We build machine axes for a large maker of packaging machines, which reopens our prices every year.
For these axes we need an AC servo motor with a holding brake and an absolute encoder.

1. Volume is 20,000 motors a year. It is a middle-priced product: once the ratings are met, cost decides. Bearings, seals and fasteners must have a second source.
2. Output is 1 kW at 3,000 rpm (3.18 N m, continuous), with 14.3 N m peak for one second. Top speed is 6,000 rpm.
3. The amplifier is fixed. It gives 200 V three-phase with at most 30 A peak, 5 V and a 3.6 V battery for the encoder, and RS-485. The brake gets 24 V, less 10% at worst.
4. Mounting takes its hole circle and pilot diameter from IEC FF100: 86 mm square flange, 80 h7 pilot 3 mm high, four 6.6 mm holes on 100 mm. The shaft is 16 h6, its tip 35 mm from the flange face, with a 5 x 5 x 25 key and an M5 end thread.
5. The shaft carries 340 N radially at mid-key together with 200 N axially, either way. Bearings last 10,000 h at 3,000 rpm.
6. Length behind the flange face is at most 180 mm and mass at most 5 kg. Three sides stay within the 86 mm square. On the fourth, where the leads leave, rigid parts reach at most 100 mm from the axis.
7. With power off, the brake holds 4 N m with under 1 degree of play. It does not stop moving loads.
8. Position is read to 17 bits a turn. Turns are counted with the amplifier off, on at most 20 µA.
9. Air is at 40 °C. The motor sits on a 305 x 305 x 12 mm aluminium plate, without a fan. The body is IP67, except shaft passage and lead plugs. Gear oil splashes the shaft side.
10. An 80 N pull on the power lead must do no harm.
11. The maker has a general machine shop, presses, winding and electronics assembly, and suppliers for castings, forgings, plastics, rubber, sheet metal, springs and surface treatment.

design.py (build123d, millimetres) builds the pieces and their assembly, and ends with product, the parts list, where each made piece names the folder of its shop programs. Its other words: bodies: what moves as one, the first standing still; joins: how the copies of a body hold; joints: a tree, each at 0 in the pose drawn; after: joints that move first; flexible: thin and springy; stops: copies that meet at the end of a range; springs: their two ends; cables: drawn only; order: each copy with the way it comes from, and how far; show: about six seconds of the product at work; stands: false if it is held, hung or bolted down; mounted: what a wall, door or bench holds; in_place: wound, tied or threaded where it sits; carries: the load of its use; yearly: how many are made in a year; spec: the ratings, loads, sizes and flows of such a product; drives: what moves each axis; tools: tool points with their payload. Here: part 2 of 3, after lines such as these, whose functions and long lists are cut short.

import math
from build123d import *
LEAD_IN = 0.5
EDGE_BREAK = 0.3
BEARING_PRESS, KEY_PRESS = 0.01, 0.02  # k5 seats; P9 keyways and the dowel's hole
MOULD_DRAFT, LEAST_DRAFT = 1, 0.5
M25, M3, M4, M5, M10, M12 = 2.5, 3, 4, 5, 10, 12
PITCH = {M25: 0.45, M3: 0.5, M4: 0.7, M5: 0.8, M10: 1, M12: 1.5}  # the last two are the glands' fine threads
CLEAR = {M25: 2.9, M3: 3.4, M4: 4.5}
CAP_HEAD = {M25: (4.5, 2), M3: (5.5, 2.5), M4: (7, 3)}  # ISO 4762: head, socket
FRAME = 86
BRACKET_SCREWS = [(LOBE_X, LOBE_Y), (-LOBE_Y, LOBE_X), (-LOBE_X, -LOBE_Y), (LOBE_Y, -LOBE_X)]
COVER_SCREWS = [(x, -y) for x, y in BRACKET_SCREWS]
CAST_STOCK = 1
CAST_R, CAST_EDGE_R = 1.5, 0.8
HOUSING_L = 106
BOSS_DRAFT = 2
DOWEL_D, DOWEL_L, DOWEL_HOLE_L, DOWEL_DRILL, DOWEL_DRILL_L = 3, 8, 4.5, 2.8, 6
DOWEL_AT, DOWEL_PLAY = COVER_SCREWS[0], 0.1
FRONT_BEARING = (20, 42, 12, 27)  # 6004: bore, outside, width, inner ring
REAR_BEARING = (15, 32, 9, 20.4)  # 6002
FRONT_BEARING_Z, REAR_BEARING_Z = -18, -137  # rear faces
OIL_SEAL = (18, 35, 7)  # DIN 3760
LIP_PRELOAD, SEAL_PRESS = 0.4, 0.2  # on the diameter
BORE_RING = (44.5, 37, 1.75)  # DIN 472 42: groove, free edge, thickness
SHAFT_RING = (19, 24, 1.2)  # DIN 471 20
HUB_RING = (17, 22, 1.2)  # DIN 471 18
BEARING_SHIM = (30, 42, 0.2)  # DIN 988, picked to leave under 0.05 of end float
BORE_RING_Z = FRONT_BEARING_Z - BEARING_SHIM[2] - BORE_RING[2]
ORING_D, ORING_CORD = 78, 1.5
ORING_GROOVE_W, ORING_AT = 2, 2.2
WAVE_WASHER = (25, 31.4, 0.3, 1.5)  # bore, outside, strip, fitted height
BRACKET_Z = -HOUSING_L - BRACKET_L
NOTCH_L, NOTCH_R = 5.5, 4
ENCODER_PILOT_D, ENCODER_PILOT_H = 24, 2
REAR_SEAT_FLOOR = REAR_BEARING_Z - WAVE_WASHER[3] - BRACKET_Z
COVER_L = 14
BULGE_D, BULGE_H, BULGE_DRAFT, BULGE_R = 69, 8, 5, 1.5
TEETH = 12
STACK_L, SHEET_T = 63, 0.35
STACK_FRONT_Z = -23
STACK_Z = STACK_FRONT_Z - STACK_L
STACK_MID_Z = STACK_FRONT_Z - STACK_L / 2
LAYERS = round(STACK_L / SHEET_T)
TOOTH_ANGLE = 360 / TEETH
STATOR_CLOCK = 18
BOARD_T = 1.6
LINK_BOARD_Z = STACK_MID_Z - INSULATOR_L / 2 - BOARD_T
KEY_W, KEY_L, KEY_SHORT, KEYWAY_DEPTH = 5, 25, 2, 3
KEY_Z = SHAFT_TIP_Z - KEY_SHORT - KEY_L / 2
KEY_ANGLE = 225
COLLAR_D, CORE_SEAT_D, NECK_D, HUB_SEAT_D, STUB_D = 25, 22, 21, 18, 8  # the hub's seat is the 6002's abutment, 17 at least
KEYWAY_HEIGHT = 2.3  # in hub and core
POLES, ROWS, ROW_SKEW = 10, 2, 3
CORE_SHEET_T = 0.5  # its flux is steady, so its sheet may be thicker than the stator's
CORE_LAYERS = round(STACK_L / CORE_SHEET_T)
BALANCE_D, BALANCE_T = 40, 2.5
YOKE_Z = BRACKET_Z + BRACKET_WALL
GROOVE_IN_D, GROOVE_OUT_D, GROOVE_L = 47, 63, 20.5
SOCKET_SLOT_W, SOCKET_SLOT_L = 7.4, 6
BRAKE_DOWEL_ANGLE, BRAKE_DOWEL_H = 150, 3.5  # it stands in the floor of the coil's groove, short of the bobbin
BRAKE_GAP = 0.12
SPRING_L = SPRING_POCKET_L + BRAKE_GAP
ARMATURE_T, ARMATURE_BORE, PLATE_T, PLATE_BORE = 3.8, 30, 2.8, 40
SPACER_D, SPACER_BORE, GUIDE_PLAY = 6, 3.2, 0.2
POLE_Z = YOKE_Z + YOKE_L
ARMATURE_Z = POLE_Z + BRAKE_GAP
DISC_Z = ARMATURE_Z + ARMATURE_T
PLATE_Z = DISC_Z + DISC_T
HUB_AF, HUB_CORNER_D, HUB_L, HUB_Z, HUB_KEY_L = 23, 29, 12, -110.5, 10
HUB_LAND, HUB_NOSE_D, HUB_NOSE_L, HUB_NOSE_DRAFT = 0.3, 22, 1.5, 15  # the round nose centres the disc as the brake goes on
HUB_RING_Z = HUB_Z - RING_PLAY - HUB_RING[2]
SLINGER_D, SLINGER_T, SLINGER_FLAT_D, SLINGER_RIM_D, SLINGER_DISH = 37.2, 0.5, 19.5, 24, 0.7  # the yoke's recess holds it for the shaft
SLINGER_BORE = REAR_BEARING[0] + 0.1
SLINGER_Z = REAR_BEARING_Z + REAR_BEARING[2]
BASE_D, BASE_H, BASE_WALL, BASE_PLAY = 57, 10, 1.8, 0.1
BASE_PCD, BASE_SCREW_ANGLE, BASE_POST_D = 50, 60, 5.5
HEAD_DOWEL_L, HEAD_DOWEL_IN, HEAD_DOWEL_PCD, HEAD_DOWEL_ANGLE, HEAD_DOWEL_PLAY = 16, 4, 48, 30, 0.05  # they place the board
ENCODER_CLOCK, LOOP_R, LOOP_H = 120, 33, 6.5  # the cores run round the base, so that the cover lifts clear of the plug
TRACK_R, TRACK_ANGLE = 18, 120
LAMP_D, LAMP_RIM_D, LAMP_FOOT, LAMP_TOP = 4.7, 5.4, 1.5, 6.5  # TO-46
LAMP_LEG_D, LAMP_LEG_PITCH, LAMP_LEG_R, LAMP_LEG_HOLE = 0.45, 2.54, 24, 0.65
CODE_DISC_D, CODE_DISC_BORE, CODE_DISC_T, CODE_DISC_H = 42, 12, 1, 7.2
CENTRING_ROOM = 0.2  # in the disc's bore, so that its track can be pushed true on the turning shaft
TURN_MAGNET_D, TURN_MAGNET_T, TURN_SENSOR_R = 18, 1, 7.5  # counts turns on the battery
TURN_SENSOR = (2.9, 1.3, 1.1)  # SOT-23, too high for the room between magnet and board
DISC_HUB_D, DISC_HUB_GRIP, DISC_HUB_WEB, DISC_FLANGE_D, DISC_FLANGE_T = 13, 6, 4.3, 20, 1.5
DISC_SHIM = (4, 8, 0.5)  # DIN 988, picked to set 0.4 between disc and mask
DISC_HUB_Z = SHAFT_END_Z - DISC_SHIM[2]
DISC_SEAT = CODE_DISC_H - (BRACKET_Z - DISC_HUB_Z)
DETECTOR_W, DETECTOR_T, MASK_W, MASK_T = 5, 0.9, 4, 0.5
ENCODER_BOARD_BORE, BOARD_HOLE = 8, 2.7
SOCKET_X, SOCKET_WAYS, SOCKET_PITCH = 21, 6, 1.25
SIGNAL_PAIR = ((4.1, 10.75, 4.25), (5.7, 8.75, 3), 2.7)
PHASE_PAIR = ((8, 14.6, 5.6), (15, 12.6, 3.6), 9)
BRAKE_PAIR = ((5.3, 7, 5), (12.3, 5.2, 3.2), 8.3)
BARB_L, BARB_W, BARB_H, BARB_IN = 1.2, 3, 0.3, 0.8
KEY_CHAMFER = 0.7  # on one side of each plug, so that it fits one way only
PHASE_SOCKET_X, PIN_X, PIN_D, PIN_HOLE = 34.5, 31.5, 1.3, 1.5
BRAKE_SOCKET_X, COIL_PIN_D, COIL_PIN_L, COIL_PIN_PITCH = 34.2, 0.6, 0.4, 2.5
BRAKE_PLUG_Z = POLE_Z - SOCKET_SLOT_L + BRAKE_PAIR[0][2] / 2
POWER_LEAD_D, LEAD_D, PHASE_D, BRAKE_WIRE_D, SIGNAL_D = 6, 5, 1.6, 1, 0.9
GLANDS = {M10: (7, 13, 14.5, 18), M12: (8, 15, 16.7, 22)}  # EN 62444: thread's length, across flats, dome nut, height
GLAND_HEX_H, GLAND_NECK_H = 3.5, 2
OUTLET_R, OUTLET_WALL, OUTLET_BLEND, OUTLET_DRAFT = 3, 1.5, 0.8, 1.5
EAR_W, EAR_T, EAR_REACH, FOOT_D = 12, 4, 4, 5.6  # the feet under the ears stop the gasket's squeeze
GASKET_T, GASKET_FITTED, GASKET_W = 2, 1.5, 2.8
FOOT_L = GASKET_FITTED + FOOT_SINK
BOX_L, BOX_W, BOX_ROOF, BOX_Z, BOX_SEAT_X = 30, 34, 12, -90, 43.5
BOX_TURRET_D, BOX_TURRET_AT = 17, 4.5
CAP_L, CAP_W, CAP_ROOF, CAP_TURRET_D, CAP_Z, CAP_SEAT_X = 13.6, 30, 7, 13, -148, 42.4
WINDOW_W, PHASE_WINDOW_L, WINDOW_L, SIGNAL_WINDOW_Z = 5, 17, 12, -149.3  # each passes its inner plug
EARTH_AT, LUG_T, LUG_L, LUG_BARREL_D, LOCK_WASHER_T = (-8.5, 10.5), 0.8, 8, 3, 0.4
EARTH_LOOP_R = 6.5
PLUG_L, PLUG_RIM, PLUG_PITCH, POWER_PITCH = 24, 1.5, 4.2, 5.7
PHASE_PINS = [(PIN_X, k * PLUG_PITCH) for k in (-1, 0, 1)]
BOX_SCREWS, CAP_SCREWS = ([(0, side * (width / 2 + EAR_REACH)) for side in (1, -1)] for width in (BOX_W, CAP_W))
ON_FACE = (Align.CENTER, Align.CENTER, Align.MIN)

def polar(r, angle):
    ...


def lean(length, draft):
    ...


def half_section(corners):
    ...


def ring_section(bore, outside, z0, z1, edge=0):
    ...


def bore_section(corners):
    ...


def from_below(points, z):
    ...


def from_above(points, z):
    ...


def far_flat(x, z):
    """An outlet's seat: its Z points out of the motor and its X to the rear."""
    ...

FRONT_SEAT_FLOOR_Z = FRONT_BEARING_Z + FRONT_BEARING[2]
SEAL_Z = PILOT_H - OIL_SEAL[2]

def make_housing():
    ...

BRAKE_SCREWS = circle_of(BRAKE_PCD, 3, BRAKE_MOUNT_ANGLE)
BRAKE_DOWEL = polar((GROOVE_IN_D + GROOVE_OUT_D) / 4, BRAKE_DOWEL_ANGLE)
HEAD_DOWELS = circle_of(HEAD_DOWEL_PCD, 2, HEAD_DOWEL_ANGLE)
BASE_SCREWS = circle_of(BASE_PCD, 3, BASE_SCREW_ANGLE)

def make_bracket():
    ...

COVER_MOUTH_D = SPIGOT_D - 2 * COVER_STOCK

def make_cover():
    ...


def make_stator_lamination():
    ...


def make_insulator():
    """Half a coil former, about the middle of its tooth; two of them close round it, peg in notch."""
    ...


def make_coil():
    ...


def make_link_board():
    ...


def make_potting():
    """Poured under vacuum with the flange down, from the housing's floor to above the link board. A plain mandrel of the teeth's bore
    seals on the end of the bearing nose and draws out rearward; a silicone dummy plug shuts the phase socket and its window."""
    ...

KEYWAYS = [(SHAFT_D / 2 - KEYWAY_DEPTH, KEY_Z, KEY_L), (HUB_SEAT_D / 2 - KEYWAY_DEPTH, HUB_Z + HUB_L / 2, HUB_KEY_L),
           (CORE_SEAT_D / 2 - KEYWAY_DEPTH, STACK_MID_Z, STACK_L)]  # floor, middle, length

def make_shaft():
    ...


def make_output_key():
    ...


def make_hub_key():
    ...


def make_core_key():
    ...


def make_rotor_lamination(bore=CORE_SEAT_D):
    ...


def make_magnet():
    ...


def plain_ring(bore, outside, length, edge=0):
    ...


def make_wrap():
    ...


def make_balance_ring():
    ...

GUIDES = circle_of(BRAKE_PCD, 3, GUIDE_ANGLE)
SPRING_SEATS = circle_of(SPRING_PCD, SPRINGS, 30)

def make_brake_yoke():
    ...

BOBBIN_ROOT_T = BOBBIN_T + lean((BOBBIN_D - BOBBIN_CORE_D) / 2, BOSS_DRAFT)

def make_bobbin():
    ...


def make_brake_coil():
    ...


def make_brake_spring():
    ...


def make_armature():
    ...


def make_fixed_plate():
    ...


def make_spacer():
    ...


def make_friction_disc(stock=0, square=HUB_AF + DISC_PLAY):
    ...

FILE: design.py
def make_brake_hub(bore=HUB_SEAT_D, keyway=KEY_W - KEY_PRESS):
    with BuildPart() as hub:
        with BuildSketch(Plane.XY.offset(HUB_NOSE_L)) as square:
            Rectangle(HUB_AF, HUB_AF, rotation=45)
            Circle(HUB_CORNER_D / 2, mode=Mode.INTERSECT)
        extrude(amount=HUB_L / 2 - HUB_NOSE_L)
        extrude(offset(square.sketch, -HUB_LAND, mode=Mode.PRIVATE), amount=-LEAD_IN, taper=45)
        revolve(bore_section([(HUB_NOSE_D - 2 * lean(HUB_NOSE_L, HUB_NOSE_DRAFT), 0), (HUB_NOSE_D, HUB_NOSE_L)]), Axis.Z)
        revolve(bore_section([(HUB_SEAT_D + 2 * (HUB_LAND + LEAD_IN), 0), (HUB_SEAT_D + 2 * HUB_LAND, EDGE_BREAK), (bore, EDGE_BREAK), (bore, HUB_L / 2)]),
                Axis.Z, mode=Mode.SUBTRACT)
        mirror(about=Plane.XY.offset(HUB_L / 2))
        with BuildSketch():
            Rectangle(HUB_SEAT_D / 2 + KEYWAY_HEIGHT, keyway, align=(Align.MIN, Align.CENTER))
        extrude(amount=HUB_L, mode=Mode.SUBTRACT)
    return hub.part


SLINGER_FACE = [(SLINGER_BORE, 0), (SLINGER_FLAT_D, 0), (SLINGER_RIM_D, SLINGER_DISH), (SLINGER_D, SLINGER_DISH)]


def make_slinger():
    with BuildPart() as slinger:
        revolve(half_section([*SLINGER_FACE, *[(d, z + SLINGER_T) for d, z in SLINGER_FACE[::-1]]]), Axis.Z)
    return slinger.part


# ---------------------------------------------------------------- encoder

LAMP_LEGS = [tuple(Vector(LAMP_LEG_R, side * LAMP_LEG_PITCH / 2).rotate(Axis.Z, TRACK_ANGLE))[:2] for side in (-1, 1)]


def make_encoder_base():
    draft = 2 * lean(BASE_H, MOULD_DRAFT)
    bore, room = ENCODER_PILOT_D + 2 * BASE_PLAY, BASE_D - 2 * BASE_WALL
    with BuildPart() as base:
        revolve(half_section([(bore, 0, EDGE_BREAK), (BASE_D, 0), (BASE_D - draft, BASE_H), (room, BASE_H), (room - draft, BASE_WALL), (bore, BASE_WALL)]), Axis.Z)
        with BuildSketch():
            with Locations(BASE_SCREWS):
                Circle(BASE_POST_D / 2)
            with PolarLocations(BASE_PCD / 2, len(BASE_SCREWS), BASE_SCREW_ANGLE):
                Rectangle(BASE_POST_D / 2, BASE_POST_D, align=(Align.MIN, Align.CENTER))
        extrude(amount=BASE_H, taper=LEAST_DRAFT)
        with BuildSketch():
            with Locations(BASE_SCREWS):
                Circle(CLEAR[M25] / 2)
            with Locations(HEAD_DOWELS):
                Circle(DOWEL_D / 2 + BASE_PLAY)
        extrude(amount=BASE_H, taper=LEAST_DRAFT, mode=Mode.SUBTRACT)
        # Lamp holder, with a stop for the lamp's rim and a slot for its legs
        lamp = Plane(origin=polar(TRACK_R, TRACK_ANGLE), x_dir=polar(1, TRACK_ANGLE), z_dir=(0, 0, 1))
        with BuildSketch(lamp):
            Circle(LAMP_D / 2 + BASE_WALL)
        extrude(amount=LAMP_TOP - LEAD_IN, taper=MOULD_DRAFT)
        with BuildSketch(lamp):
            Circle(LAMP_D / 2 + BASE_PLAY)
        extrude(amount=LAMP_TOP, taper=LEAST_DRAFT, mode=Mode.SUBTRACT)
        with BuildSketch(lamp):
            Rectangle(LAMP_LEG_R - TRACK_R + 1, LAMP_LEG_PITCH + 1, align=(Align.MIN, Align.CENTER))
        extrude(amount=LAMP_TOP, taper=MOULD_DRAFT, mode=Mode.SUBTRACT)
        with BuildSketch(lamp):
            Circle(LAMP_RIM_D / 2 + BASE_PLAY)
        extrude(amount=LAMP_FOOT + EDGE_BREAK, taper=MOULD_DRAFT, mode=Mode.SUBTRACT)
    return base.part


def make_lamp():
    run, low = LAMP_LEG_R - TRACK_R, LAMP_FOOT / 2
    with BuildPart() as lamp:
        revolve(bore_section([(LAMP_RIM_D, LAMP_FOOT), (LAMP_RIM_D, LAMP_FOOT + EDGE_BREAK), (LAMP_D, LAMP_FOOT + EDGE_BREAK), (LAMP_D, LAMP_TOP)]), Axis.Z)
        fillet(lamp.edges().sort_by(Axis.Z)[-1], LAMP_D / 4)
        for y in (-LAMP_LEG_PITCH / 2, LAMP_LEG_PITCH / 2):
            with BuildLine() as leg:
                FilletPolyline((0, y, LAMP_TOP / 2), (0, y, low), (run, y, low), (run, y, BASE_H + 1.5 * BOARD_T), radius=LAMP_LEG_D)
            with BuildSketch(Plane((0, y, LAMP_TOP / 2))):
                Circle(LAMP_LEG_D / 2)
            sweep(path=leg.wire())
    return lamp.part


DISC_HUB_OUTSIDE = [(DISC_HUB_D, -DISC_HUB_GRIP, EDGE_BREAK), (DISC_HUB_D, DISC_SEAT - DISC_FLANGE_T), (DISC_FLANGE_D, DISC_SEAT - DISC_FLANGE_T),
                    (DISC_FLANGE_D, DISC_SEAT), (CODE_DISC_BORE - CENTRING_ROOM, DISC_SEAT), (CODE_DISC_BORE - CENTRING_ROOM, DISC_HUB_WEB, EDGE_BREAK)]


def make_disc_hub():
    """Its origin is where it bears on the shim at the shaft's end."""
    with BuildPart() as hub:
        revolve(bore_section([(STUB_D, 0), (STUB_D, -DISC_HUB_GRIP, EDGE_BREAK), *DISC_HUB_OUTSIDE]), Axis.Z)
        Hole(CLEAR[M3] / 2)
    return hub.part


def make_code_disc():
    return plain_ring(CODE_DISC_BORE, CODE_DISC_D, CODE_DISC_T, 0.2)


def make_turn_magnet():
    return plain_ring(CODE_DISC_BORE, TURN_MAGNET_D, TURN_MAGNET_T, 0.2)


def make_encoder_board():
    with BuildPart() as board:
        with BuildSketch():
            Circle(BASE_D / 2)
            Circle(ENCODER_BOARD_BORE / 2, mode=Mode.SUBTRACT)
            with Locations(BASE_SCREWS):
                Circle(BOARD_HOLE / 2, mode=Mode.SUBTRACT)
            with Locations(LAMP_LEGS):
                Circle(LAMP_LEG_HOLE / 2, mode=Mode.SUBTRACT)
            with Locations(HEAD_DOWELS):
                Circle((DOWEL_D + HEAD_DOWEL_PLAY) / 2, mode=Mode.SUBTRACT)
        extrude(amount=BOARD_T)
    return board.part


def make_detector():
    with BuildPart() as detector:
        Box(DETECTOR_W, DETECTOR_W, DETECTOR_T, align=ON_FACE)
    return detector.part


def make_mask():
    with BuildPart() as mask:
        Box(MASK_W, MASK_W, MASK_T, align=ON_FACE)
    return mask.part


def make_turn_sensor():
    with BuildPart() as sensor:
        Box(*TURN_SENSOR, align=ON_FACE)
    return sensor.part


# ---------------------------------------------------------------- inner connectors and outlets

def plug_back(pair):
    """Where the cores leave the plug, seen from the middle of its socket's underside."""
    (length, _, height), _, out = pair
    return length / 2 + out, 0, height / 2


def keyed_body(pair):
    length, width, height = pair[1]
    with BuildPart() as body:
        Box(length, width, height, align=(Align.MAX, Align.CENTER, Align.CENTER))
        chamfer(body.edges().filter_by(Axis.X).group_by(Axis.Z)[0], KEY_CHAMFER)
    return body.part


def inner_socket(pair):
    size, cavity = pair[0], keyed_body(pair)
    with BuildPart() as socket:
        Box(*size, align=ON_FACE)
        with Locations(plug_back(pair)):
            add(cavity, mode=Mode.SUBTRACT)
        with Locations((size[0] / 2 - BARB_IN + BASE_PLAY, 0, size[2])):
            Box(BARB_L + 2 * BASE_PLAY, BARB_W + 2 * BASE_PLAY, size[2], align=(Align.MAX, Align.CENTER, Align.CENTER), mode=Mode.SUBTRACT)
    return socket.part


def inner_plug(pair):
    _, size, out = pair
    body = keyed_body(pair)
    with BuildPart() as plug:
        add(body)
        chamfer(plug.faces().sort_by(Axis.X)[0].edges(), EDGE_BREAK)
        with BuildSketch(Plane.XZ):
            with Locations((-out - BARB_IN, size[2] / 2)):
                Polygon((0, 0), (0, BARB_H), (-BARB_L, 0), align=None)
        extrude(amount=BARB_W / 2, both=True)
    return plug.part


def make_board_socket():
    return inner_socket(SIGNAL_PAIR)


def make_board_plug():
    return inner_plug(SIGNAL_PAIR)


def make_phase_socket():
    body = inner_socket(PHASE_PAIR)
    with BuildPart() as socket:
        add(body)
        with BuildSketch():
            with Locations([(x - PHASE_SOCKET_X, y) for x, y in PHASE_PINS]):
                Circle(PIN_D / 2)
        extrude(amount=-BOARD_T)
    return socket.part


def make_phase_plug():
    return inner_plug(PHASE_PAIR)


def make_coil_socket():
    """The brake coil's two ends are wrapped and soldered on its pins."""
    body, (length, _, height) = inner_socket(BRAKE_PAIR), BRAKE_PAIR[0]
    with BuildPart() as socket:
        add(body)
        with BuildSketch(Plane.YZ.offset(-length / 2)):
            with Locations((0, height / 2)), GridLocations(COIL_PIN_PITCH, 0, 2, 1):
                Circle(COIL_PIN_D / 2)
        extrude(amount=-COIL_PIN_L)
    return socket.part


def make_coil_plug():
    return inner_plug(BRAKE_PAIR)


# Length, width, height of the room, screws, and the turret's place, diameter and thread
BOX_SIZES = (BOX_L, BOX_W, BOX_ROOF, BOX_SCREWS, BOX_TURRET_AT, BOX_TURRET_D, M12)
CAP_SIZES = (CAP_L, CAP_W, CAP_ROOF, CAP_SCREWS, 0, CAP_TURRET_D, M10)


def outlet_casting(length, width, roof, screws, turret_at, turret_d, thread):
    """Its origin is the middle of the rim that presses the gasket."""
    top = roof + GLANDS[thread][0]
    with BuildPart() as casting:
        with BuildSketch():
            RectangleRounded(length, width, OUTLET_R)
        extrude(amount=roof + OUTLET_WALL, taper=OUTLET_DRAFT)
        fillet(casting.faces().sort_by(Axis.Z)[-1].edges(), OUTLET_BLEND)
        with BuildSketch():
            RectangleRounded(EAR_W, width + 4 * EAR_REACH, EAR_REACH - LEAD_IN)
        extrude(amount=EAR_T, taper=OUTLET_DRAFT)
        ear_tops = casting.faces().filter_by(Plane.XY).filter_by_position(Axis.Z, EAR_T - LEAD_IN, EAR_T + LEAD_IN)
        fillet([edge for edge in ear_tops.edges() if abs(edge.center().Y) < width / 2 and abs(edge.center().X) < EAR_W / 2 - LEAD_IN], OUTLET_BLEND)
        with BuildSketch(Plane.XY.offset(roof)):
            with Locations((turret_at, 0)):
                Circle(turret_d / 2)
        extrude(amount=top - roof, taper=OUTLET_DRAFT)
        if roots := [wire.edge() for face in casting.faces().filter_by(Plane.XY) for wire in face.inner_wires()]:
            fillet(roots, LEAD_IN)
        with BuildSketch():
            RectangleRounded(length - 2 * OUTLET_WALL, width - 2 * OUTLET_WALL, OUTLET_R - OUTLET_WALL)
        extrude(amount=roof, taper=OUTLET_DRAFT, mode=Mode.SUBTRACT)
        fillet(casting.faces().filter_by(Plane.XY).filter_by_position(Axis.Z, roof - LEAD_IN, roof + LEAD_IN).edges(), OUTLET_BLEND)
        with Locations(from_below(screws, 0)):
            Cone(FOOT_D / 2, FOOT_D / 2 - lean(FOOT_L, BULGE_DRAFT), FOOT_L, align=ON_FACE)
        cored_r = (thread - PITCH[thread] - CAST_STOCK) / 2
        with Locations((turret_at, 0, roof)):
            Cone(cored_r, cored_r - lean(top - roof, 2 * BOSS_DRAFT), top - roof, align=ON_FACE, mode=Mode.SUBTRACT)
    return casting.part


def outlet_shell(sizes):
    casting = outlet_casting(*sizes)
    _, _, roof, screws, turret_at, _, thread = sizes
    with BuildPart() as shell:
        add(casting)
        with Locations((turret_at, 0, roof)):
            Cylinder(thread / 2, GLANDS[thread][0], align=ON_FACE, mode=Mode.SUBTRACT)
        with Locations(screws):
            Hole(CLEAR[M3] / 2)
    return shell.part


def make_outlet_box():
    return outlet_shell(BOX_SIZES)


def make_outlet_cap():
    return outlet_shell(CAP_SIZES)


def outlet_gasket(length, width, screws):
    """A closed frame inside the screws, with a fork round each foot."""
    with BuildPart() as gasket:
        with BuildSketch():
            RectangleRounded(length, width, OUTLET_R)
            Rectangle(EAR_W, width + 2 * EAR_REACH)
            RectangleRounded(length - 2 * GASKET_W, width - 2 * GASKET_W, OUTLET_R - OUTLET_WALL, mode=Mode.SUBTRACT)
            with Locations(screws):
                Circle(FOOT_D / 2 + EDGE_BREAK, mode=Mode.SUBTRACT)
        extrude(amount=GASKET_T)
    return gasket.part


def make_gasket():
    return outlet_gasket(BOX_L, BOX_W, BOX_SCREWS)


def make_cap_gasket():
    return outlet_gasket(CAP_L, CAP_W, CAP_SCREWS)


def cable_gland(thread, lead_d):
    """Drawn tight on its lead; its origin is under the hexagon."""
    thread_l, across_flats, nut_d, height = GLANDS[thread]
    nut = GLAND_HEX_H + GLAND_NECK_H
    with BuildPart() as gland:
        revolve(bore_section([(thread, -thread_l, LEAD_IN), (thread, nut), (nut_d - CAST_R, nut), (nut_d - CAST_R, height)]), Axis.Z)
        fillet(gland.edges().sort_by(Axis.Z)[-1], thread / 3)
        for z, amount in ((0, GLAND_HEX_H), (nut, height / 3)):
            with BuildSketch(Plane.XY.offset(z)):
                RegularPolygon(across_flats / 2 + (EDGE_BREAK if z else 0), 6, major_radius=False)
            extrude(amount=amount)
        Hole(lead_d / 2)
    return gland.part


def make_power_gland():
    return cable_gland(M12, POWER_LEAD_D)


def make_lead_gland():
    return cable_gland(M10, LEAD_D)


def make_earth_lug():
    with BuildPart() as lug:
        with BuildSketch():
            Circle(CAP_HEAD[M3][0] / 2)
            Rectangle(LUG_L, 2, align=(Align.MIN, Align.CENTER))
            Circle(SPACER_BORE / 2, mode=Mode.SUBTRACT)
        extrude(amount=LUG_T)
        with BuildSketch(Plane.YZ.offset(LUG_L)):
            with Locations((0, LUG_T + PHASE_D / 2)):
                Circle(LUG_BARREL_D / 2)
        extrude(amount=-LUG_L / 2)
    return lug.part


def lead_plug(columns, rows, pitch=PLUG_PITCH):
    """A latched and keyed crimp housing; the lead enters at its origin."""
    width, height, half = columns * pitch + 2, rows * pitch + 2 * PLUG_RIM, pitch / 2 - 0.3
    with BuildPart() as plug:
        with BuildSketch(Plane.YZ):
            RectangleRounded(width, height, 0.8)
        extrude(amount=PLUG_L * 2 / 3)
        with BuildSketch(Plane.YZ):
            with GridLocations(pitch, pitch, columns, rows):
                Polygon((-half, -1), (-1, -half), (1, -half), (half, -1), (half, half), (-half, half), align=None)
        extrude(amount=PLUG_L)
        with BuildSketch(Plane.YZ.offset(PLUG_L)):
            with GridLocations(pitch, pitch, columns, rows):
                Circle(1.1)
        extrude(amount=-PLUG_L / 3, mode=Mode.SUBTRACT)
        with BuildSketch(Plane.XZ):
            with Locations((PLUG_L / 2, height / 2)):
                Polygon((0, 0), (2, 0), (2, 1.5), (8, 1.5), (8, 0.5), (10, 1.5), (10, 2.5), (-6, 2.5), (-6, 1.5), (0, 1.5), align=None)
        extrude(amount=1.7, both=True)
    return plug.part


def make_power_plug():
    return lead_plug(2, 2, POWER_PITCH)


def make_brake_plug():
    return lead_plug(1, 2)


def make_encoder_plug():
    return lead_plug(4, 2)


# ---------------------------------------------------------------- standard parts

def make_cap_screw(d, length):
    head, socket = CAP_HEAD[d]
    with BuildPart() as screw:
        revolve(bore_section([(d, -length, 0.12 * d), (d, 0), (head, 0), (head, d)]), Axis.Z)
        fillet(screw.edges().sort_by(Axis.Z)[-1], 0.15 * d)
        with BuildSketch(Plane.XY.offset(d)):
            RegularPolygon(socket / 2, 6, major_radius=False)
        extrude(amount=-0.55 * d, mode=Mode.SUBTRACT)
    return screw.part


def make_inner_ring(bearing):
    bore, _, width, land = bearing
    return plain_ring(bore, land, width, EDGE_BREAK)


def make_outer_ring(bearing):
    bore, outside, width, land = bearing
    rim = outside - (land - bore)
    with BuildPart() as ring:
        revolve(ring_section(rim, outside, 0, width, EDGE_BREAK), Axis.Z)
        revolve(ring_section(land + 0.1, rim, LEAD_IN, width - LEAD_IN), Axis.Z)
    return ring.part


def make_retaining_ring(size):
    groove, edge, thickness = size
    lug_r = abs(groove - edge) / 4 + 0.3
    lug_at = groove / 2 + math.copysign(lug_r + 0.1, edge - groove)
    with BuildPart() as ring:
        revolve(ring_section(min(groove, edge), max(groove, edge), 0, thickness), Axis.Z, 330)
        with BuildSketch():
            with Locations(polar(lug_at, 0), polar(lug_at, 330)):
                Circle(lug_r)
        extrude(amount=thickness)
        with Locations(polar(lug_at, 0), polar(lug_at, 330)):
            Hole(lug_r / 2)
    return ring.part


def make_oil_seal():
    """Its open side faces the machine, whose oil presses the lip on."""
    shaft, outside, width = OIL_SEAL[0] - LIP_PRELOAD, OIL_SEAL[1] + SEAL_PRESS, OIL_SEAL[2]
    with BuildPart() as seal:
        revolve(half_section([(outside, width), (outside, 0, EDGE_BREAK), (shaft + 4, 0), (shaft + 2, width / 2), (shaft, width - 1.8), (shaft, width - 1.4),
                              (shaft + 2, width - 0.5), (shaft + 5, width - 0.5), (shaft + 6, 1.5), (outside - 3, 1.5), (outside - 3, width)]), Axis.Z)
    return seal.part


def make_o_ring():
    with BuildPart() as ring:
        Torus((ORING_D + ORING_CORD) / 2, ORING_CORD / 2)
    return ring.part


def make_wave_washer():
    bore, outside, strip, height = WAVE_WASHER
    wave = [(angle, (height - strip) * math.sin(math.radians(1.5 * angle)) ** 2) for angle in range(0, 360, 10)]
    borders = [Edge.make_spline([Vector(*polar(d / 2, angle), z) for angle, z in wave], periodic=True, parameters=list(range(len(wave) + 1))) for d in (bore, outside)]
    with BuildPart() as washer:
        add(Solid.extrude(Face.make_surface_from_curves(*borders), (0, 0, strip)))
    return washer.part


def make_dowel(length=DOWEL_L):
    with BuildPart() as dowel:
        revolve(bore_section([(DOWEL_D, 0, EDGE_BREAK), (DOWEL_D, length, EDGE_BREAK)]), Axis.Z)
    return dowel.part


def make_bearing_shim():
    return plain_ring(*BEARING_SHIM)


def make_disc_shim():
    return plain_ring(*DISC_SHIM)


def make_lock_washer():
    return plain_ring(3.2, 6, LOCK_WASHER_T)


# ---------------------------------------------------------------- places

MOTOR = Plane(origin=(0, 0, FRAME / 2), x_dir=(0, 1, 0), z_dir=(1, 0, 0)).location


def station(z, angle=0):
    return MOTOR * Location((0, 0, z), (0, 0, angle))


def on_rotor(z, angle=0):
    return station(z, KEY_ANGLE + angle)


def rotor_sheet(k):
    row = k * ROWS // CORE_LAYERS
    return on_rotor(STACK_FRONT_Z - (k + 1 - row) * CORE_SHEET_T) * Rot(180 * row, 0, 0)


def magnet_angle(k):
    return (0.5 - k // POLES) * ROW_SKEW + k * 360 / POLES


ENCODER = station(BRACKET_Z, ENCODER_CLOCK) * Rot(180, 0, 0)
TRACK = ENCODER * Rot(0, 0, TRACK_ANGLE) * Pos(TRACK_R, 0, 0)
SOCKET = ENCODER * Pos(SOCKET_X, 0, BASE_H + BOARD_T)
PHASE_SOCKET = station(LINK_BOARD_Z) * Pos(PHASE_SOCKET_X, 0) * Rot(180, 0, 0)
COIL_SOCKET = station(POLE_Z - SOCKET_SLOT_L) * Pos(BRAKE_SOCKET_X, 0)
BOARD_PLUG, PHASE_PLUG, COIL_PLUG = (socket * Pos(plug_back(pair)) for socket, pair in ((SOCKET, SIGNAL_PAIR), (PHASE_SOCKET, PHASE_PAIR), (COIL_SOCKET, BRAKE_PAIR)))
BOX_SEAT = MOTOR * far_flat(BOX_SEAT_X, BOX_Z).location
CAP_SEATS = [MOTOR * far_flat(CAP_SEAT_X, z).location for z in (BRAKE_PLUG_Z, CAP_Z)]
# The leads' jackets end level with the roofs
POWER_JACKET = BOX_SEAT * Pos(BOX_TURRET_AT, 0, GASKET_FITTED + BOX_ROOF)
BRAKE_JACKET, SIGNAL_JACKET = (seat * Pos(0, 0, GASKET_FITTED + CAP_ROOF) for seat in CAP_SEATS)
EARTH = BOX_SEAT * Location((*EARTH_AT, 0), (0, 0, -90))
TOOTH_ANGLES = [STATOR_CLOCK + k * TOOTH_ANGLE for k in range(TEETH)]
POWER_PLUG = Pos(-40, 122, POWER_PITCH + PLUG_RIM)
BRAKE_PLUG, ENCODER_PLUG = Pos(-65, 138, PLUG_PITCH + PLUG_RIM), Pos(-95, 156, PLUG_PITCH + PLUG_RIM)

if __name__ == "__main__":
    stator_lamination, insulator, coil = make_stator_lamination(), make_insulator(), make_coil()
    rotor_lamination, magnet, balance_ring = make_rotor_lamination(), make_magnet(), make_balance_ring()
    brake_spring, spacer, o_ring = make_brake_spring(), make_spacer(), make_o_ring()
    cap_gasket, outlet_cap, lead_gland = make_cap_gasket(), make_outlet_cap(), make_lead_gland()
    assembly = Compound(children=[
        station(0) * make_housing(),  # Housing-1
        station(BRACKET_Z) * make_bracket(),  # Bracket-1
        station(BRACKET_Z) * make_cover(),  # Cover-1
        *[MOTOR * place * make_cap_screw(M4, 40) for place in from_below(BRACKET_SCREWS, BRACKET_Z + NOTCH_L)],  # Bracket screw
        *[MOTOR * place * make_cap_screw(M4, 25) for place in from_below(COVER_SCREWS, BRACKET_Z - COVER_L)],  # Cover screw
        station(-HOUSING_L - DOWEL_L / 2) * Pos(DOWEL_AT) * make_dowel(),  # Dowel-1
        station(YOKE_Z + BRAKE_DOWEL_H - DOWEL_L) * Pos(BRAKE_DOWEL) * make_dowel(),  # Dowel-2
        *[ENCODER * Pos(*at, -HEAD_DOWEL_IN) * make_dowel(HEAD_DOWEL_L) for at in HEAD_DOWELS],  # Head dowel
        *[station(z) * o_ring for z in (ORING_AT - HOUSING_L, BRACKET_Z - ORING_AT)],  # O-ring
        *[station(STACK_Z + k * SHEET_T, angle) * stator_lamination for angle in TOOTH_ANGLES for k in range(LAYERS)],  # Stator lamination
        *[station(STACK_MID_Z, angle) * Rot(flip, 0, 0) * insulator for angle in TOOTH_ANGLES for flip in (0, 180)],  # Insulator
        *[station(STACK_MID_Z, angle) * coil for angle in TOOTH_ANGLES],  # Stator coil
        station(LINK_BOARD_Z, STATOR_CLOCK) * make_link_board(),  # Link board-1
        PHASE_SOCKET * make_phase_socket(),  # Phase socket-1
        PHASE_PLUG * make_phase_plug(),  # Phase plug-1

        station(STACK_MID_Z, STATOR_CLOCK) * make_potting(),  # Potting-1
        on_rotor(0) * make_shaft(),  # Shaft-1
        on_rotor(0) * far_flat(*KEYWAYS[0][:2]).location * make_output_key(),  # Output key-1
        on_rotor(0) * far_flat(*KEYWAYS[1][:2]).location * make_hub_key(),  # Hub key-1
        on_rotor(0) * far_flat(*KEYWAYS[2][:2]).location * make_core_key(),  # Core key-1
        *[rotor_sheet(k) * rotor_lamination for k in range(CORE_LAYERS)],  # Rotor lamination
        *[on_rotor(STACK_FRONT_Z - (k // POLES + 1) * STACK_L / ROWS, magnet_angle(k)) * magnet for k in range(ROWS * POLES)],  # Rotor magnet
        on_rotor(STACK_Z) * make_wrap(),  # Rotor wrap-1
        *[on_rotor(z) * balance_ring for z in (STACK_FRONT_Z, STACK_Z - BALANCE_T)],  # Balance ring
        on_rotor(FRONT_BEARING_Z) * make_inner_ring(FRONT_BEARING),  # Front bearing inner-1
        station(FRONT_BEARING_Z) * make_outer_ring(FRONT_BEARING),  # Front bearing outer-1
        on_rotor(REAR_BEARING_Z) * make_inner_ring(REAR_BEARING),  # Rear bearing inner-1
        station(REAR_BEARING_Z) * make_outer_ring(REAR_BEARING),  # Rear bearing outer-1
        station(FRONT_BEARING_Z - BEARING_SHIM[2]) * make_bearing_shim(),  # Bearing shim-1
        station(BORE_RING_Z) * make_retaining_ring(BORE_RING),  # Bore circlip-1
        on_rotor(FRONT_SEAT_FLOOR_Z) * make_retaining_ring(SHAFT_RING),  # Shaft circlip-1
        on_rotor(HUB_RING_Z, 15) * make_retaining_ring(HUB_RING),  # Hub circlip-1
        station(SEAL_Z) * make_oil_seal(),  # Oil seal-1
        station(BRACKET_Z + REAR_SEAT_FLOOR) * make_wave_washer(),  # Wave washer-1
        station(YOKE_Z) * make_brake_yoke(),  # Brake yoke-1
        station(POLE_Z - GROOVE_L) * make_bobbin(),  # Brake bobbin-1
        station(POLE_Z - GROOVE_L + BOBBIN_ROOT_T) * make_brake_coil(),  # Brake coil-1
        COIL_SOCKET * make_coil_socket(),  # Coil socket-1
        COIL_PLUG * make_coil_plug(),  # Coil plug-1
        *[station(ARMATURE_Z - SPRING_L) * Pos(at) * brake_spring for at in SPRING_SEATS],  # Brake spring
        station(ARMATURE_Z) * make_armature(),  # Armature-1
        on_rotor(DISC_Z, 45) * make_friction_disc(),  # Friction disc-1
        station(PLATE_Z) * make_fixed_plate(),  # Fixed plate-1
        *[station(POLE_Z) * Pos(at) * spacer for at in GUIDES],  # Spacer
        *[station(PLATE_Z + PLATE_T) * Pos(at) * make_cap_screw(M3, 14) for at in GUIDES],  # Plate screw
        *[MOTOR * place * make_cap_screw(M3, 10) for place in from_below(BRAKE_SCREWS, BRACKET_Z)],  # Brake screw
        on_rotor(HUB_Z) * make_brake_hub(),  # Brake hub-1
        on_rotor(SLINGER_Z) * make_slinger(),  # Slinger-1
        ENCODER * make_encoder_base(),  # Encoder base-1
        TRACK * make_lamp(),  # Encoder lamp-1
        on_rotor(DISC_HUB_Z) * make_disc_shim(),  # Disc shim-1
        on_rotor(DISC_HUB_Z) * Rot(180, 0, 0) * make_disc_hub(),  # Disc hub-1
        ENCODER * Pos(0, 0, CODE_DISC_H) * make_code_disc(),  # Code disc-1
        ENCODER * Pos(0, 0, CODE_DISC_H + CODE_DISC_T) * make_turn_magnet(),  # Turn magnet-1
        on_rotor(DISC_HUB_Z - DISC_HUB_WEB) * Rot(180, 0, 0) * make_cap_screw(M3, 10),  # Disc screw-1
        ENCODER * Pos(0, 0, BASE_H) * make_encoder_board(),  # Encoder board-1
        TRACK * Pos(0, 0, BASE_H - DETECTOR_T) * make_detector(),  # Detector-1
        TRACK * Pos(0, 0, BASE_H - DETECTOR_T - MASK_T) * make_mask(),  # Mask-1
        *[ENCODER * Rot(0, 0, angle) * Pos(TURN_SENSOR_R, 0, BASE_H + BOARD_T) * make_turn_sensor() for angle in (0, 90)],  # Turn sensor
        SOCKET * make_board_socket(),  # Board socket-1
        BOARD_PLUG * make_board_plug(),  # Board plug-1
        *[ENCODER * place * make_cap_screw(M25, 16) for place in from_above(BASE_SCREWS, BASE_H + BOARD_T)],  # Encoder screw
        BOX_SEAT * make_gasket(),  # Gasket-1
        BOX_SEAT * Pos(0, 0, GASKET_FITTED) * make_outlet_box(),  # Outlet box-1
        POWER_JACKET * Pos(0, 0, GLANDS[M12][0]) * make_power_gland(),  # Power gland-1
        *[seat * cap_gasket for seat in CAP_SEATS],  # Cap gasket
        *[seat * Pos(0, 0, GASKET_FITTED) * outlet_cap for seat in CAP_SEATS],  # Outlet cap
        *[jacket * Pos(0, 0, GLANDS[M10][0]) * lead_gland for jacket in (BRAKE_JACKET, SIGNAL_JACKET)],  # Lead gland
        *[BOX_SEAT * place * make_cap_screw(M3, 10) for place in from_above(BOX_SCREWS, GASKET_FITTED + EAR_T)],  # Box screw
        *[seat * place * make_cap_screw(M3, 10) for seat in CAP_SEATS for place in from_above(CAP_SCREWS, GASKET_FITTED + EAR_T)],  # Cap screw
        EARTH * make_earth_lug(),  # Earth lug-1
        EARTH * Pos(0, 0, LUG_T) * make_lock_washer(),  # Earth washer-1
        EARTH * Pos(0, 0, LUG_T + LOCK_WASHER_T) * make_cap_screw(M3, 5),  # Earth screw-1
        POWER_PLUG * make_power_plug(),  # Power plug-1
        BRAKE_PLUG * make_brake_plug(),  # Brake plug-1
        ENCODER_PLUG * make_encoder_plug(),  # Encoder plug-1
    ])


# ---------------------------------------------------------------- wiring

def point(place, x=0, y=0, z=0):
    return [round(v, 3) for v in (place * Pos(x, y, z)).position]


def heading(place, x, y, z):
    return [round(v, 5) for v in ((place * Pos(x, y, z)).position - place.position).normalized()]


def via(place, at, way):
    return ["stator", point(place, *at), heading(place, *way)]


def round_stator(r, angle, z, sense):
    return via(station(z, angle), (r, 0, 0), (0, sense, 0))


def cable(d, colour, *through):
    return {"d": d, "finish": f"{colour} plastic", "through": list(through)}


INWARD, DOWN, UP = (-1, 0, 0), (0, 0, -1), (0, 0, 1)


def lead(d, jacket, thread, plug):
    thread_l, _, _, height = GLANDS[thread]
    return cable(d, "black", via(jacket, (0, 0, 0), UP), via(jacket, (0, 0, thread_l + height + 2), UP), via(plug, (0, 0, 0), (1, 0, 0)))


def phase_core(side, colour):
    x = PHASE_D * (0.9 if side == 0 else 0)
    return cable(PHASE_D, colour, via(POWER_JACKET, (x, -side * 0.9 * PHASE_D, 0), DOWN), via(PHASE_PLUG, (0, side * PLUG_PITCH, 0), INWARD))


def earth_core():
    """Nearly four times as long as the phase cores, and laid in a loop: it is the last to take a pull."""
    x, y, r = BOX_TURRET_AT - 0.9 * PHASE_D, -EARTH_LOOP_R, EARTH_LOOP_R
    level = GASKET_FITTED + BOX_ROOF - r
    return cable(PHASE_D, "#9acd32", via(POWER_JACKET, (-0.9 * PHASE_D, 0, 0), DOWN), via(BOX_SEAT, (x, y, level), (0, -1, 0)),
                 via(BOX_SEAT, (x - r, y - r, level - 1), INWARD), via(BOX_SEAT, (x - 2 * r, y, level - 3), (0, 4, -1)),
                 via(EARTH, (LUG_L, 0, LUG_T + PHASE_D / 2), INWARD))


def brake_core(side):
    return cable(BRAKE_WIRE_D, "yellow", via(BRAKE_JACKET, (0, side * 0.6 * BRAKE_WIRE_D, 0), DOWN), via(COIL_PLUG, (0, side * COIL_PIN_PITCH / 2, 0), INWARD))


def signal_core(k, colour):
    across, layer = k - (SOCKET_WAYS - 1) / 2, (0.5 - k % 2) * SIGNAL_D
    y, plug = -across * 0.55, BOARD_PLUG * Pos(0, across * SOCKET_PITCH)
    return cable(SIGNAL_D, colour, via(SIGNAL_JACKET, (-layer, y, 0), DOWN), via(MOTOR, (COVER_MOUTH_D / 2 - 2, y, SIGNAL_WINDOW_Z + layer), INWARD),
                 *[round_stator(LOOP_R - k // 2, angle, BRACKET_Z - LOOP_H + layer, 1) for angle in range(12, ENCODER_CLOCK, 30)],
                 via(plug, (4.4, 0, -3.7), UP), via(plug, (0, 0, 0), INWARD))


# ---------------------------------------------------------------- order of assembly

FRONT, REAR, FAR, NEAR = [1, 0, 0], [-1, 0, 0], [0, 1, 0], [0, -1, 0]


def copies(piece, count, first=1):
    return [f"{piece}-{first + k}" for k in range(count)]


def put(names, way, travel):
    return {"put": [names] if isinstance(names, str) else names, "from": way, "travel": travel}


def tooth_stack(k):
    return copies("Stator lamination", LAYERS, k * LAYERS + 1)


def bonded(sheets, way):
    """The sheets gather in the heated choke of their die, and leave it as one pack."""
    return [{"put": sheets[:1]}, *[put(sheet, way, 2) for sheet in sheets[1:]]]


def wound_tooth(k):
    tooth = station(0, TOOTH_ANGLES[k])
    return {"group": f"tooth {k + 1}", "steps": [
        *bonded(tooth_stack(k), FRONT),
        put(f"Insulator-{2 * k + 1}", heading(tooth, 0, 1, 0), 15), put(f"Insulator-{2 * k + 2}", heading(tooth, 0, -1, 0), 15),
        {"put": [f"Stator coil-{k + 1}"], "in_place": "wound"}]}


ROTOR_STACK = copies("Rotor lamination", CORE_LAYERS)
ROTOR_PACKS = [ROTOR_STACK[:CORE_LAYERS // ROWS], ROTOR_STACK[CORE_LAYERS // ROWS:]]
MAGNETS = copies("Rotor magnet", ROWS * POLES)
BLACK = "#1f1e1b paint"


def gland_thread(d):
    return [{"male": True, "d": d, "pitch": PITCH[d], "from": [0, 0, 0], "to": [0, 0, -GLANDS[d][0]]}]


product = {
    "name": "AC servo motor, 1 kW, 86 mm flange, with holding brake and absolute encoder",
    "yearly": 20000,
    "pieces": {
        # Housing and bracket are gravity die castings, as their lobes are 10 thick
        # Both are aged to T6, and the pilot, flange face and other machined faces are masked and stay bright
        "Housing": {"folder": "housing", "material": "aluminium A356", "finish": BLACK},
        "Bracket": {"folder": "bracket", "material": "aluminium A356", "finish": "cast aluminium"},
        "Cover": {"folder": "cover", "material": "aluminium A380", "finish": BLACK},
        # Both laminations have insulating bonding varnish on both faces
        "Stator lamination": {"folder": "stator_lamination", "material": "electrical steel M270-35A", "finish": "steel"},
        "Rotor lamination": {"folder": "rotor_lamination", "material": "electrical steel M400-50A", "finish": "steel"},
        "Insulator": {"folder": "insulator", "material": "PPS-GF40", "finish": "#e6dfc8 plastic"},
        "Stator coil": {"folder": "stator_coil", "material": "copper", "finish": "copper", "flexible": True},  # class H enamelled wire, wound on its tooth
        "Link board": {"folder": "link_board", "material": "FR4", "finish": "green plastic"},
        "Shaft": {"folder": "shaft", "material": "steel C45", "finish": "polished steel"},
        "Balance ring": {"folder": "balance_ring", "material": "brass C360", "finish": "brass"},
        "Brake yoke": {"folder": "brake_yoke", "material": "sintered steel", "finish": "blackened steel"},  # soft-magnetic iron powder
        "Brake bobbin": {"folder": "brake_bobbin", "material": "PBT-GF30 V0", "finish": "black plastic"},
        "Brake spring": {"folder": "brake_spring", "material": "spring steel", "finish": "steel"},
        "Armature": {"folder": "armature", "material": "mild steel S235", "finish": "steel"},
        "Fixed plate": {"folder": "fixed_plate", "material": "mild steel S235", "finish": "steel"},
        "Spacer": {"folder": "spacer", "material": "stainless steel 303", "finish": "stainless steel"},
        "Friction disc": {"folder": "friction_disc", "material": "bakelite", "finish": "#5a4632 plastic"},  # phenolic holding-brake compound, static friction 0.3 or more up to 150 C
        "Brake hub": {"folder": "brake_hub", "material": "sintered steel", "finish": "blackened steel"},
        "Slinger": {"folder": "slinger", "material": "galvanised steel DX51D", "finish": "zinc steel"},
        "Encoder base": {"folder": "encoder_base", "material": "PPS-GF40", "finish": "black plastic"},
        "Disc hub": {"folder": "disc_hub", "material": "aluminium 6061-T6", "finish": "aluminium"},
        "Encoder board": {"folder": "encoder_board", "material": "FR4", "finish": "green plastic"},
        "Outlet box": {"folder": "outlet_box", "material": "aluminium A380", "finish": BLACK},
        "Outlet cap": {"folder": "outlet_cap", "material": "aluminium A380", "finish": BLACK},
        "Gasket": {"folder": "gasket", "material": "rubber NBR", "finish": "black rubber"},
        "Cap gasket": {"folder": "cap_gasket", "material": "rubber NBR", "finish": "black rubber"},
        "Rotor magnet": {"bought": "NdFeB N48SH loaf magnet 31.5 x 12 x 3, nickel plated", "finish": "nickel", "grams": 7.6},
        "Rotor wrap": {"bought": "glass-fibre banding tape, epoxy prepreg, 0.25 thick", "finish": "#c9c08a plastic", "grams": 4.5},
        "Potting": {"bought": "heat-conducting epoxy potting resin, class F", "finish": "#3a3632 plastic", "material": "epoxy", "grams": 150},
        "Brake coil": {"bought": "enamelled copper wire 0.27, wound to a coil of 1320 turns, 70 ohm, 24 V 8.3 W", "finish": "copper", "material": "copper", "grams": 119},
        "Phase socket": {"bought": "shrouded right-angle board socket, nylon housing, 3 way, 4.2 pitch, 600 V, 13 A, 40 A for 3 s, 150 C", "finish": "white plastic", "grams": 1.5},
        "Phase plug": {"bought": "keyed crimp plug, nylon housing, 3 way, 4.2 pitch, 600 V, 13 A, 40 A for 3 s, 150 C", "finish": "white plastic", "grams": 1.5},
        "Coil socket": {"bought": "shrouded socket with solder pins, nylon housing, 2 way, 2.5 pitch, 3 A, 150 C", "finish": "white plastic", "grams": 0.3},
        "Coil plug": {"bought": "keyed crimp plug, nylon housing, 2 way, 2.5 pitch, 3 A, 150 C", "finish": "white plastic", "grams": 0.3},
        # Both bearings have non-contact seals and heat-resistant grease
        "Front bearing inner": {"bought": "BEARING 6004"},
        "Front bearing outer": {"bought": "BEARING 6004"},
        "Rear bearing inner": {"bought": "BEARING 6002"},
        "Rear bearing outer": {"bought": "BEARING 6002"},
        "Bore circlip": {"bought": "circlip DIN 472 42 x 1.75", "finish": "blackened steel", "material": "spring steel", "flexible": True},
        "Shaft circlip": {"bought": "circlip DIN 471 20 x 1.2", "finish": "blackened steel", "material": "spring steel", "flexible": True},
        "Hub circlip": {"bought": "circlip DIN 471 18 x 1.2", "finish": "blackened steel", "material": "spring steel", "flexible": True},
        "Bearing shim": {"bought": "shim ring DIN 988 30 x 42 x 0.2", "finish": "steel", "material": "steel DC01"},
        "Disc shim": {"bought": "shim ring DIN 988 4 x 8 x 0.5", "finish": "steel", "material": "steel DC01"},
        "Wave washer": {"bought": "wave washer 25 x 31.4 x 0.3, free height 3, 60 N at 1.5", "finish": "blackened steel", "material": "spring steel", "flexible": True},
        "Oil seal": {"bought": "shaft seal DIN 3760 A 18 x 35 x 7 FKM", "finish": "black rubber", "material": "rubber FKM", "grams": 9},
        "O-ring": {"bought": "ORING 78x1.5", "material": "rubber NBR"},
        "Output key": {"bought": "parallel key DIN 6885 A 5 x 5 x 25", "finish": "blackened steel", "material": "steel C45"},
        "Hub key": {"bought": "parallel key DIN 6885 A 5 x 5 x 10", "finish": "steel", "material": "steel C45"},
        "Core key": {"bought": "parallel key DIN 6885 A 5 x 5 x 63", "finish": "steel", "material": "steel C45"},
        "Dowel": {"bought": "ISO2338 3x8"},
        "Head dowel": {"bought": "ISO2338 3x16"},
        "Turn magnet": {"bought": "NdFeB N35SH ring magnet 18 x 12 x 1, two poles across its diameter", "finish": "nickel", "grams": 1},
        "Code disc": {"bought": "chrome-on-glass code disc 42 x 12 x 1, 17 bit", "finish": "clear", "material": "glass", "grams": 3.2},
        "Mask": {"bought": "chrome-on-glass reticle 4 x 4 x 0.5", "finish": "clear", "material": "glass", "grams": 0.02},
        "Detector": {"bought": "optical absolute encoder sensor chip, QFN 5 x 5, 3.3 V, 125 C", "finish": "black plastic", "grams": 0.1},
        "Turn sensor": {"bought": "magnetic latch chip, TMR, SOT-23, 125 C", "finish": "black plastic", "grams": 0.01},
        "Encoder lamp": {"bought": "infrared LED 850 nm with lens, TO-46, 20 mA", "finish": "nickel", "grams": 0.4},
        "Board socket": {"bought": "shrouded right-angle board socket, nylon housing, 6 way, 1.25 pitch, 1 A, 105 C", "finish": "white plastic", "grams": 0.3},
        "Board plug": {"bought": "keyed crimp plug, nylon housing, 6 way, 1.25 pitch, 1 A, 105 C", "finish": "white plastic", "grams": 0.2},
        "Power gland": {"bought": "cable gland M12 x 1.5, nickel-plated brass, IP68, with O-ring, clamps 4 to 7, holds 100 N and 0.35 N m", "finish": "nickel", "grams": 13,
                        "threads": gland_thread(M12)},
        "Lead gland": {"bought": "cable gland M10 x 1, nickel-plated brass, IP68, with O-ring, clamps 3 to 6", "finish": "nickel", "grams": 8, "threads": gland_thread(M10)},
        "Earth lug": {"bought": "ring terminal M3 for 0.75 mm2, tinned copper", "finish": "tin", "material": "copper", "grams": 0.4},
        "Earth washer": {"bought": "serrated washer DIN 6798 A 3.2", "finish": "zinc steel", "material": "spring steel"},
        "Power plug": {"bought": "keyed plug, 4 way, 5.7 pitch, 600 V 26 A", "finish": "white plastic", "grams": 6},
        "Brake plug": {"bought": "keyed plug, 2 way, 4.2 pitch, 9 A", "finish": "white plastic", "grams": 2},
        "Encoder plug": {"bought": "keyed plug, 8 way, 4.2 pitch, with shield contact", "finish": "white plastic", "grams": 7},
        "Bracket screw": {"bought": "ISO4762 M4x40", "finish": "blackened steel"},
        "Cover screw": {"bought": "ISO4762 M4x25", "finish": "blackened steel"},
        "Plate screw": {"bought": "ISO4762 M3x14"},
        "Brake screw": {"bought": "ISO4762 M3x10"},
        "Disc screw": {"bought": "ISO4762 M3x10"},
        "Encoder screw": {"bought": "ISO4762 M2.5x16"},
        "Box screw": {"bought": "ISO4762 M3x10", "finish": "blackened steel"},
        "Cap screw": {"bought": "ISO4762 M3x10", "finish": "blackened steel"},
        "Earth screw": {"bought": "ISO4762 M3x5"},
    },
    "bodies": {
        "stator": ["Housing-1"],
        # The friction disc turns with the rotor, but floats along its square hub when the brake is open
        "rotor": ["Shaft-1", "Output key-1", "Hub key-1", "Core key-1", *ROTOR_STACK, *MAGNETS, "Rotor wrap-1", *copies("Balance ring", 2),
                  "Front bearing inner-1", "Rear bearing inner-1", "Shaft circlip-1", "Hub circlip-1", "Brake hub-1", "Friction disc-1",
                  "Slinger-1", "Disc shim-1", "Disc hub-1", "Code disc-1", "Turn magnet-1", "Disc screw-1"],
        "armature": ["Armature-1"],
    },
    "joins": [
        # The packs are bonded by their varnish. The wound teeth are laser-welded along their backs, 0.5 deep at 10 J/mm.
        *[[a, b, "glue"] for pack in (*map(tooth_stack, range(TEETH)), *ROTOR_PACKS) for a, b in zip(pack, pack[1:])],
        *[[tooth_stack(k)[sheet], tooth_stack((k + 1) % TEETH)[sheet], "weld"] for k in range(TEETH) for sheet in (0, LAYERS // 2, -1)],
        *[[lead_end, "Link board-1", "solder"] for lead_end in (*copies("Stator coil", TEETH), "Phase socket-1")],
        *[["Potting-1", tooth_stack(k)[end], "glue"] for k in range(TEETH) for end in (0, -1)],
        ["Potting-1", "Housing-1", "glue"],
        *[[part, "Shaft-1", "press"] for part in ROTOR_STACK + copies("Balance ring", 2)],  # the packs are reamed to H7, the rings bored to M7
        *[[name, ROTOR_PACKS[k // POLES][0], "glue"] for k, name in enumerate(MAGNETS)],
        *[["Rotor wrap-1", name, "glue"] for name in MAGNETS],
        *[[part, "Shaft-1", "press"] for part in ("Front bearing inner-1", "Rear bearing inner-1", "Output key-1", "Hub key-1", "Core key-1")],
        ["Oil seal-1", "Housing-1", "press"], ["Dowel-1", "Housing-1", "press"],
        *[[dowel, "Bracket-1", "press"] for dowel in ("Dowel-2", *copies("Head dowel", 2))],
        ["Brake coil-1", "Brake bobbin-1", "tie"], ["Brake bobbin-1", "Brake yoke-1", "glue"],
        ["Coil socket-1", "Brake coil-1", "solder"], ["Coil socket-1", "Brake yoke-1", "glue"],
        ["Disc hub-1", "Shaft-1", "glue"],  # retaining compound fills its play, so that the centred disc stays centred
        ["Code disc-1", "Disc hub-1", "glue"], ["Turn magnet-1", "Code disc-1", "glue"],
        ["Encoder lamp-1", "Encoder base-1", "glue"], ["Mask-1", "Detector-1", "glue"],
        *[[part, "Encoder board-1", "solder"] for part in ("Detector-1", "Board socket-1", "Encoder lamp-1", *copies("Turn sensor", 2))],
        *[[f"{pair} plug-1", f"{pair} socket-1", "snap"] for pair in ("Board", "Phase", "Coil")],
        ["Disc screw-1", "Shaft-1", "glue"],  # its clamp holds 0.9 N m, and the fastest start asks 0.05
        *[[screw, "Brake yoke-1", "glue"] for screw in copies("Plate screw", 3) + copies("Brake screw", 3)],
        *[[screw, "Bracket-1", "glue"] for screw in copies("Encoder screw", 3)],
    ],
    "joints": [
        {"name": "shaft", "type": "hinge", "on": "stator", "moves": "rotor", "at": point(MOTOR), "axis": FRONT, "after": {"brake": BRAKE_GAP}},
        {"name": "brake", "type": "slide", "on": "stator", "moves": "armature", "at": point(station(ARMATURE_Z)), "axis": REAR, "range": [0, BRAKE_GAP]},
    ],
    "stops": [{"joint": "brake", "at": 0, "between": ["Armature-1", "Friction disc-1"]},
              {"joint": "brake", "at": BRAKE_GAP, "between": ["Armature-1", "Brake yoke-1"]}],
    "springs": [{"copy": f"Brake spring-{k + 1}", "from": ["stator", point(station(ARMATURE_Z - SPRING_L), *at)], "to": ["armature", point(station(ARMATURE_Z), *at)]}
                for k, at in enumerate(SPRING_SEATS)],
    "drives": [
        {"joint": "shaft", "by": ["Stator coil-1", "Rotor magnet-1"], "rated": 3.18, "peak": 14.3, "speed": 6000 * 6, "brake": True},
    ],
    "tools": [{"on": "Shaft-1", "at": point(station(KEY_Z)), "payload_kg": 34.7}],  # no mass is carried: this is the shaft's radial rating of 340 N
    # Power: 200 V three-phase from the amplifier, 6 A rated, 25.7 A peak; power plug, 4 x 0.75 mm2, U red, V white, W black
    #   to the phase plug and the link board's socket, green-yellow to the earth screw. Breaker, current limit and overload trip are in the cabinet.
    # Brake: 24 V DC, 0.34 A from the cabinet's stop relay, which also takes the amplifier's torque off; brake plug, two yellow cores to the coil's plug.
    # Encoder: 5 V, 0.1 A from the amplifier; with that off, 3.6 V, 10 uA from its battery for the controller and the two turn sensors alone;
    #   encoder plug, three shielded pairs (supply, RS-485, battery) to the board's plug.
    # Each lead is a finished harness, with its gland and outlet threaded on; they slide along it until the dome nut is tightened.
    "cables": [
        lead(POWER_LEAD_D, POWER_JACKET, M12, POWER_PLUG), lead(LEAD_D, BRAKE_JACKET, M10, BRAKE_PLUG), lead(LEAD_D, SIGNAL_JACKET, M10, ENCODER_PLUG),
        phase_core(0, "red"), phase_core(1, "white"), phase_core(-1, "black"), earth_core(),
        brake_core(-1), brake_core(1),
        *[signal_core(k, colour) for k, colour in enumerate(("red", "black", "brown", "blue", "pink", "purple"))],
    ],
    "order": [
        {"put": ["Housing-1"]},
        {"group": "wound stator", "steps": [
            *[step for k in range(TEETH) for step in (wound_tooth(k), put(f"@tooth {k + 1}", REAR, 85))],  # round a mandrel, on which the joints are welded
            {"group": "link board", "steps": [{"put": ["Link board-1"]}, put("Phase socket-1", REAR, 10)]}, put("@link board", REAR, 10)]},
        put("@wound stator", REAR, 100),  # with the housing at 180 C; the fixture clocks the teeth's grooves to the housing's dowel hole
        {"put": ["Potting-1"], "in_place": "poured"},
        put(["Front bearing outer-1", "Front bearing inner-1"], REAR, 110), put("Bearing shim-1", REAR, 100), put("Bore circlip-1", REAR, 100),
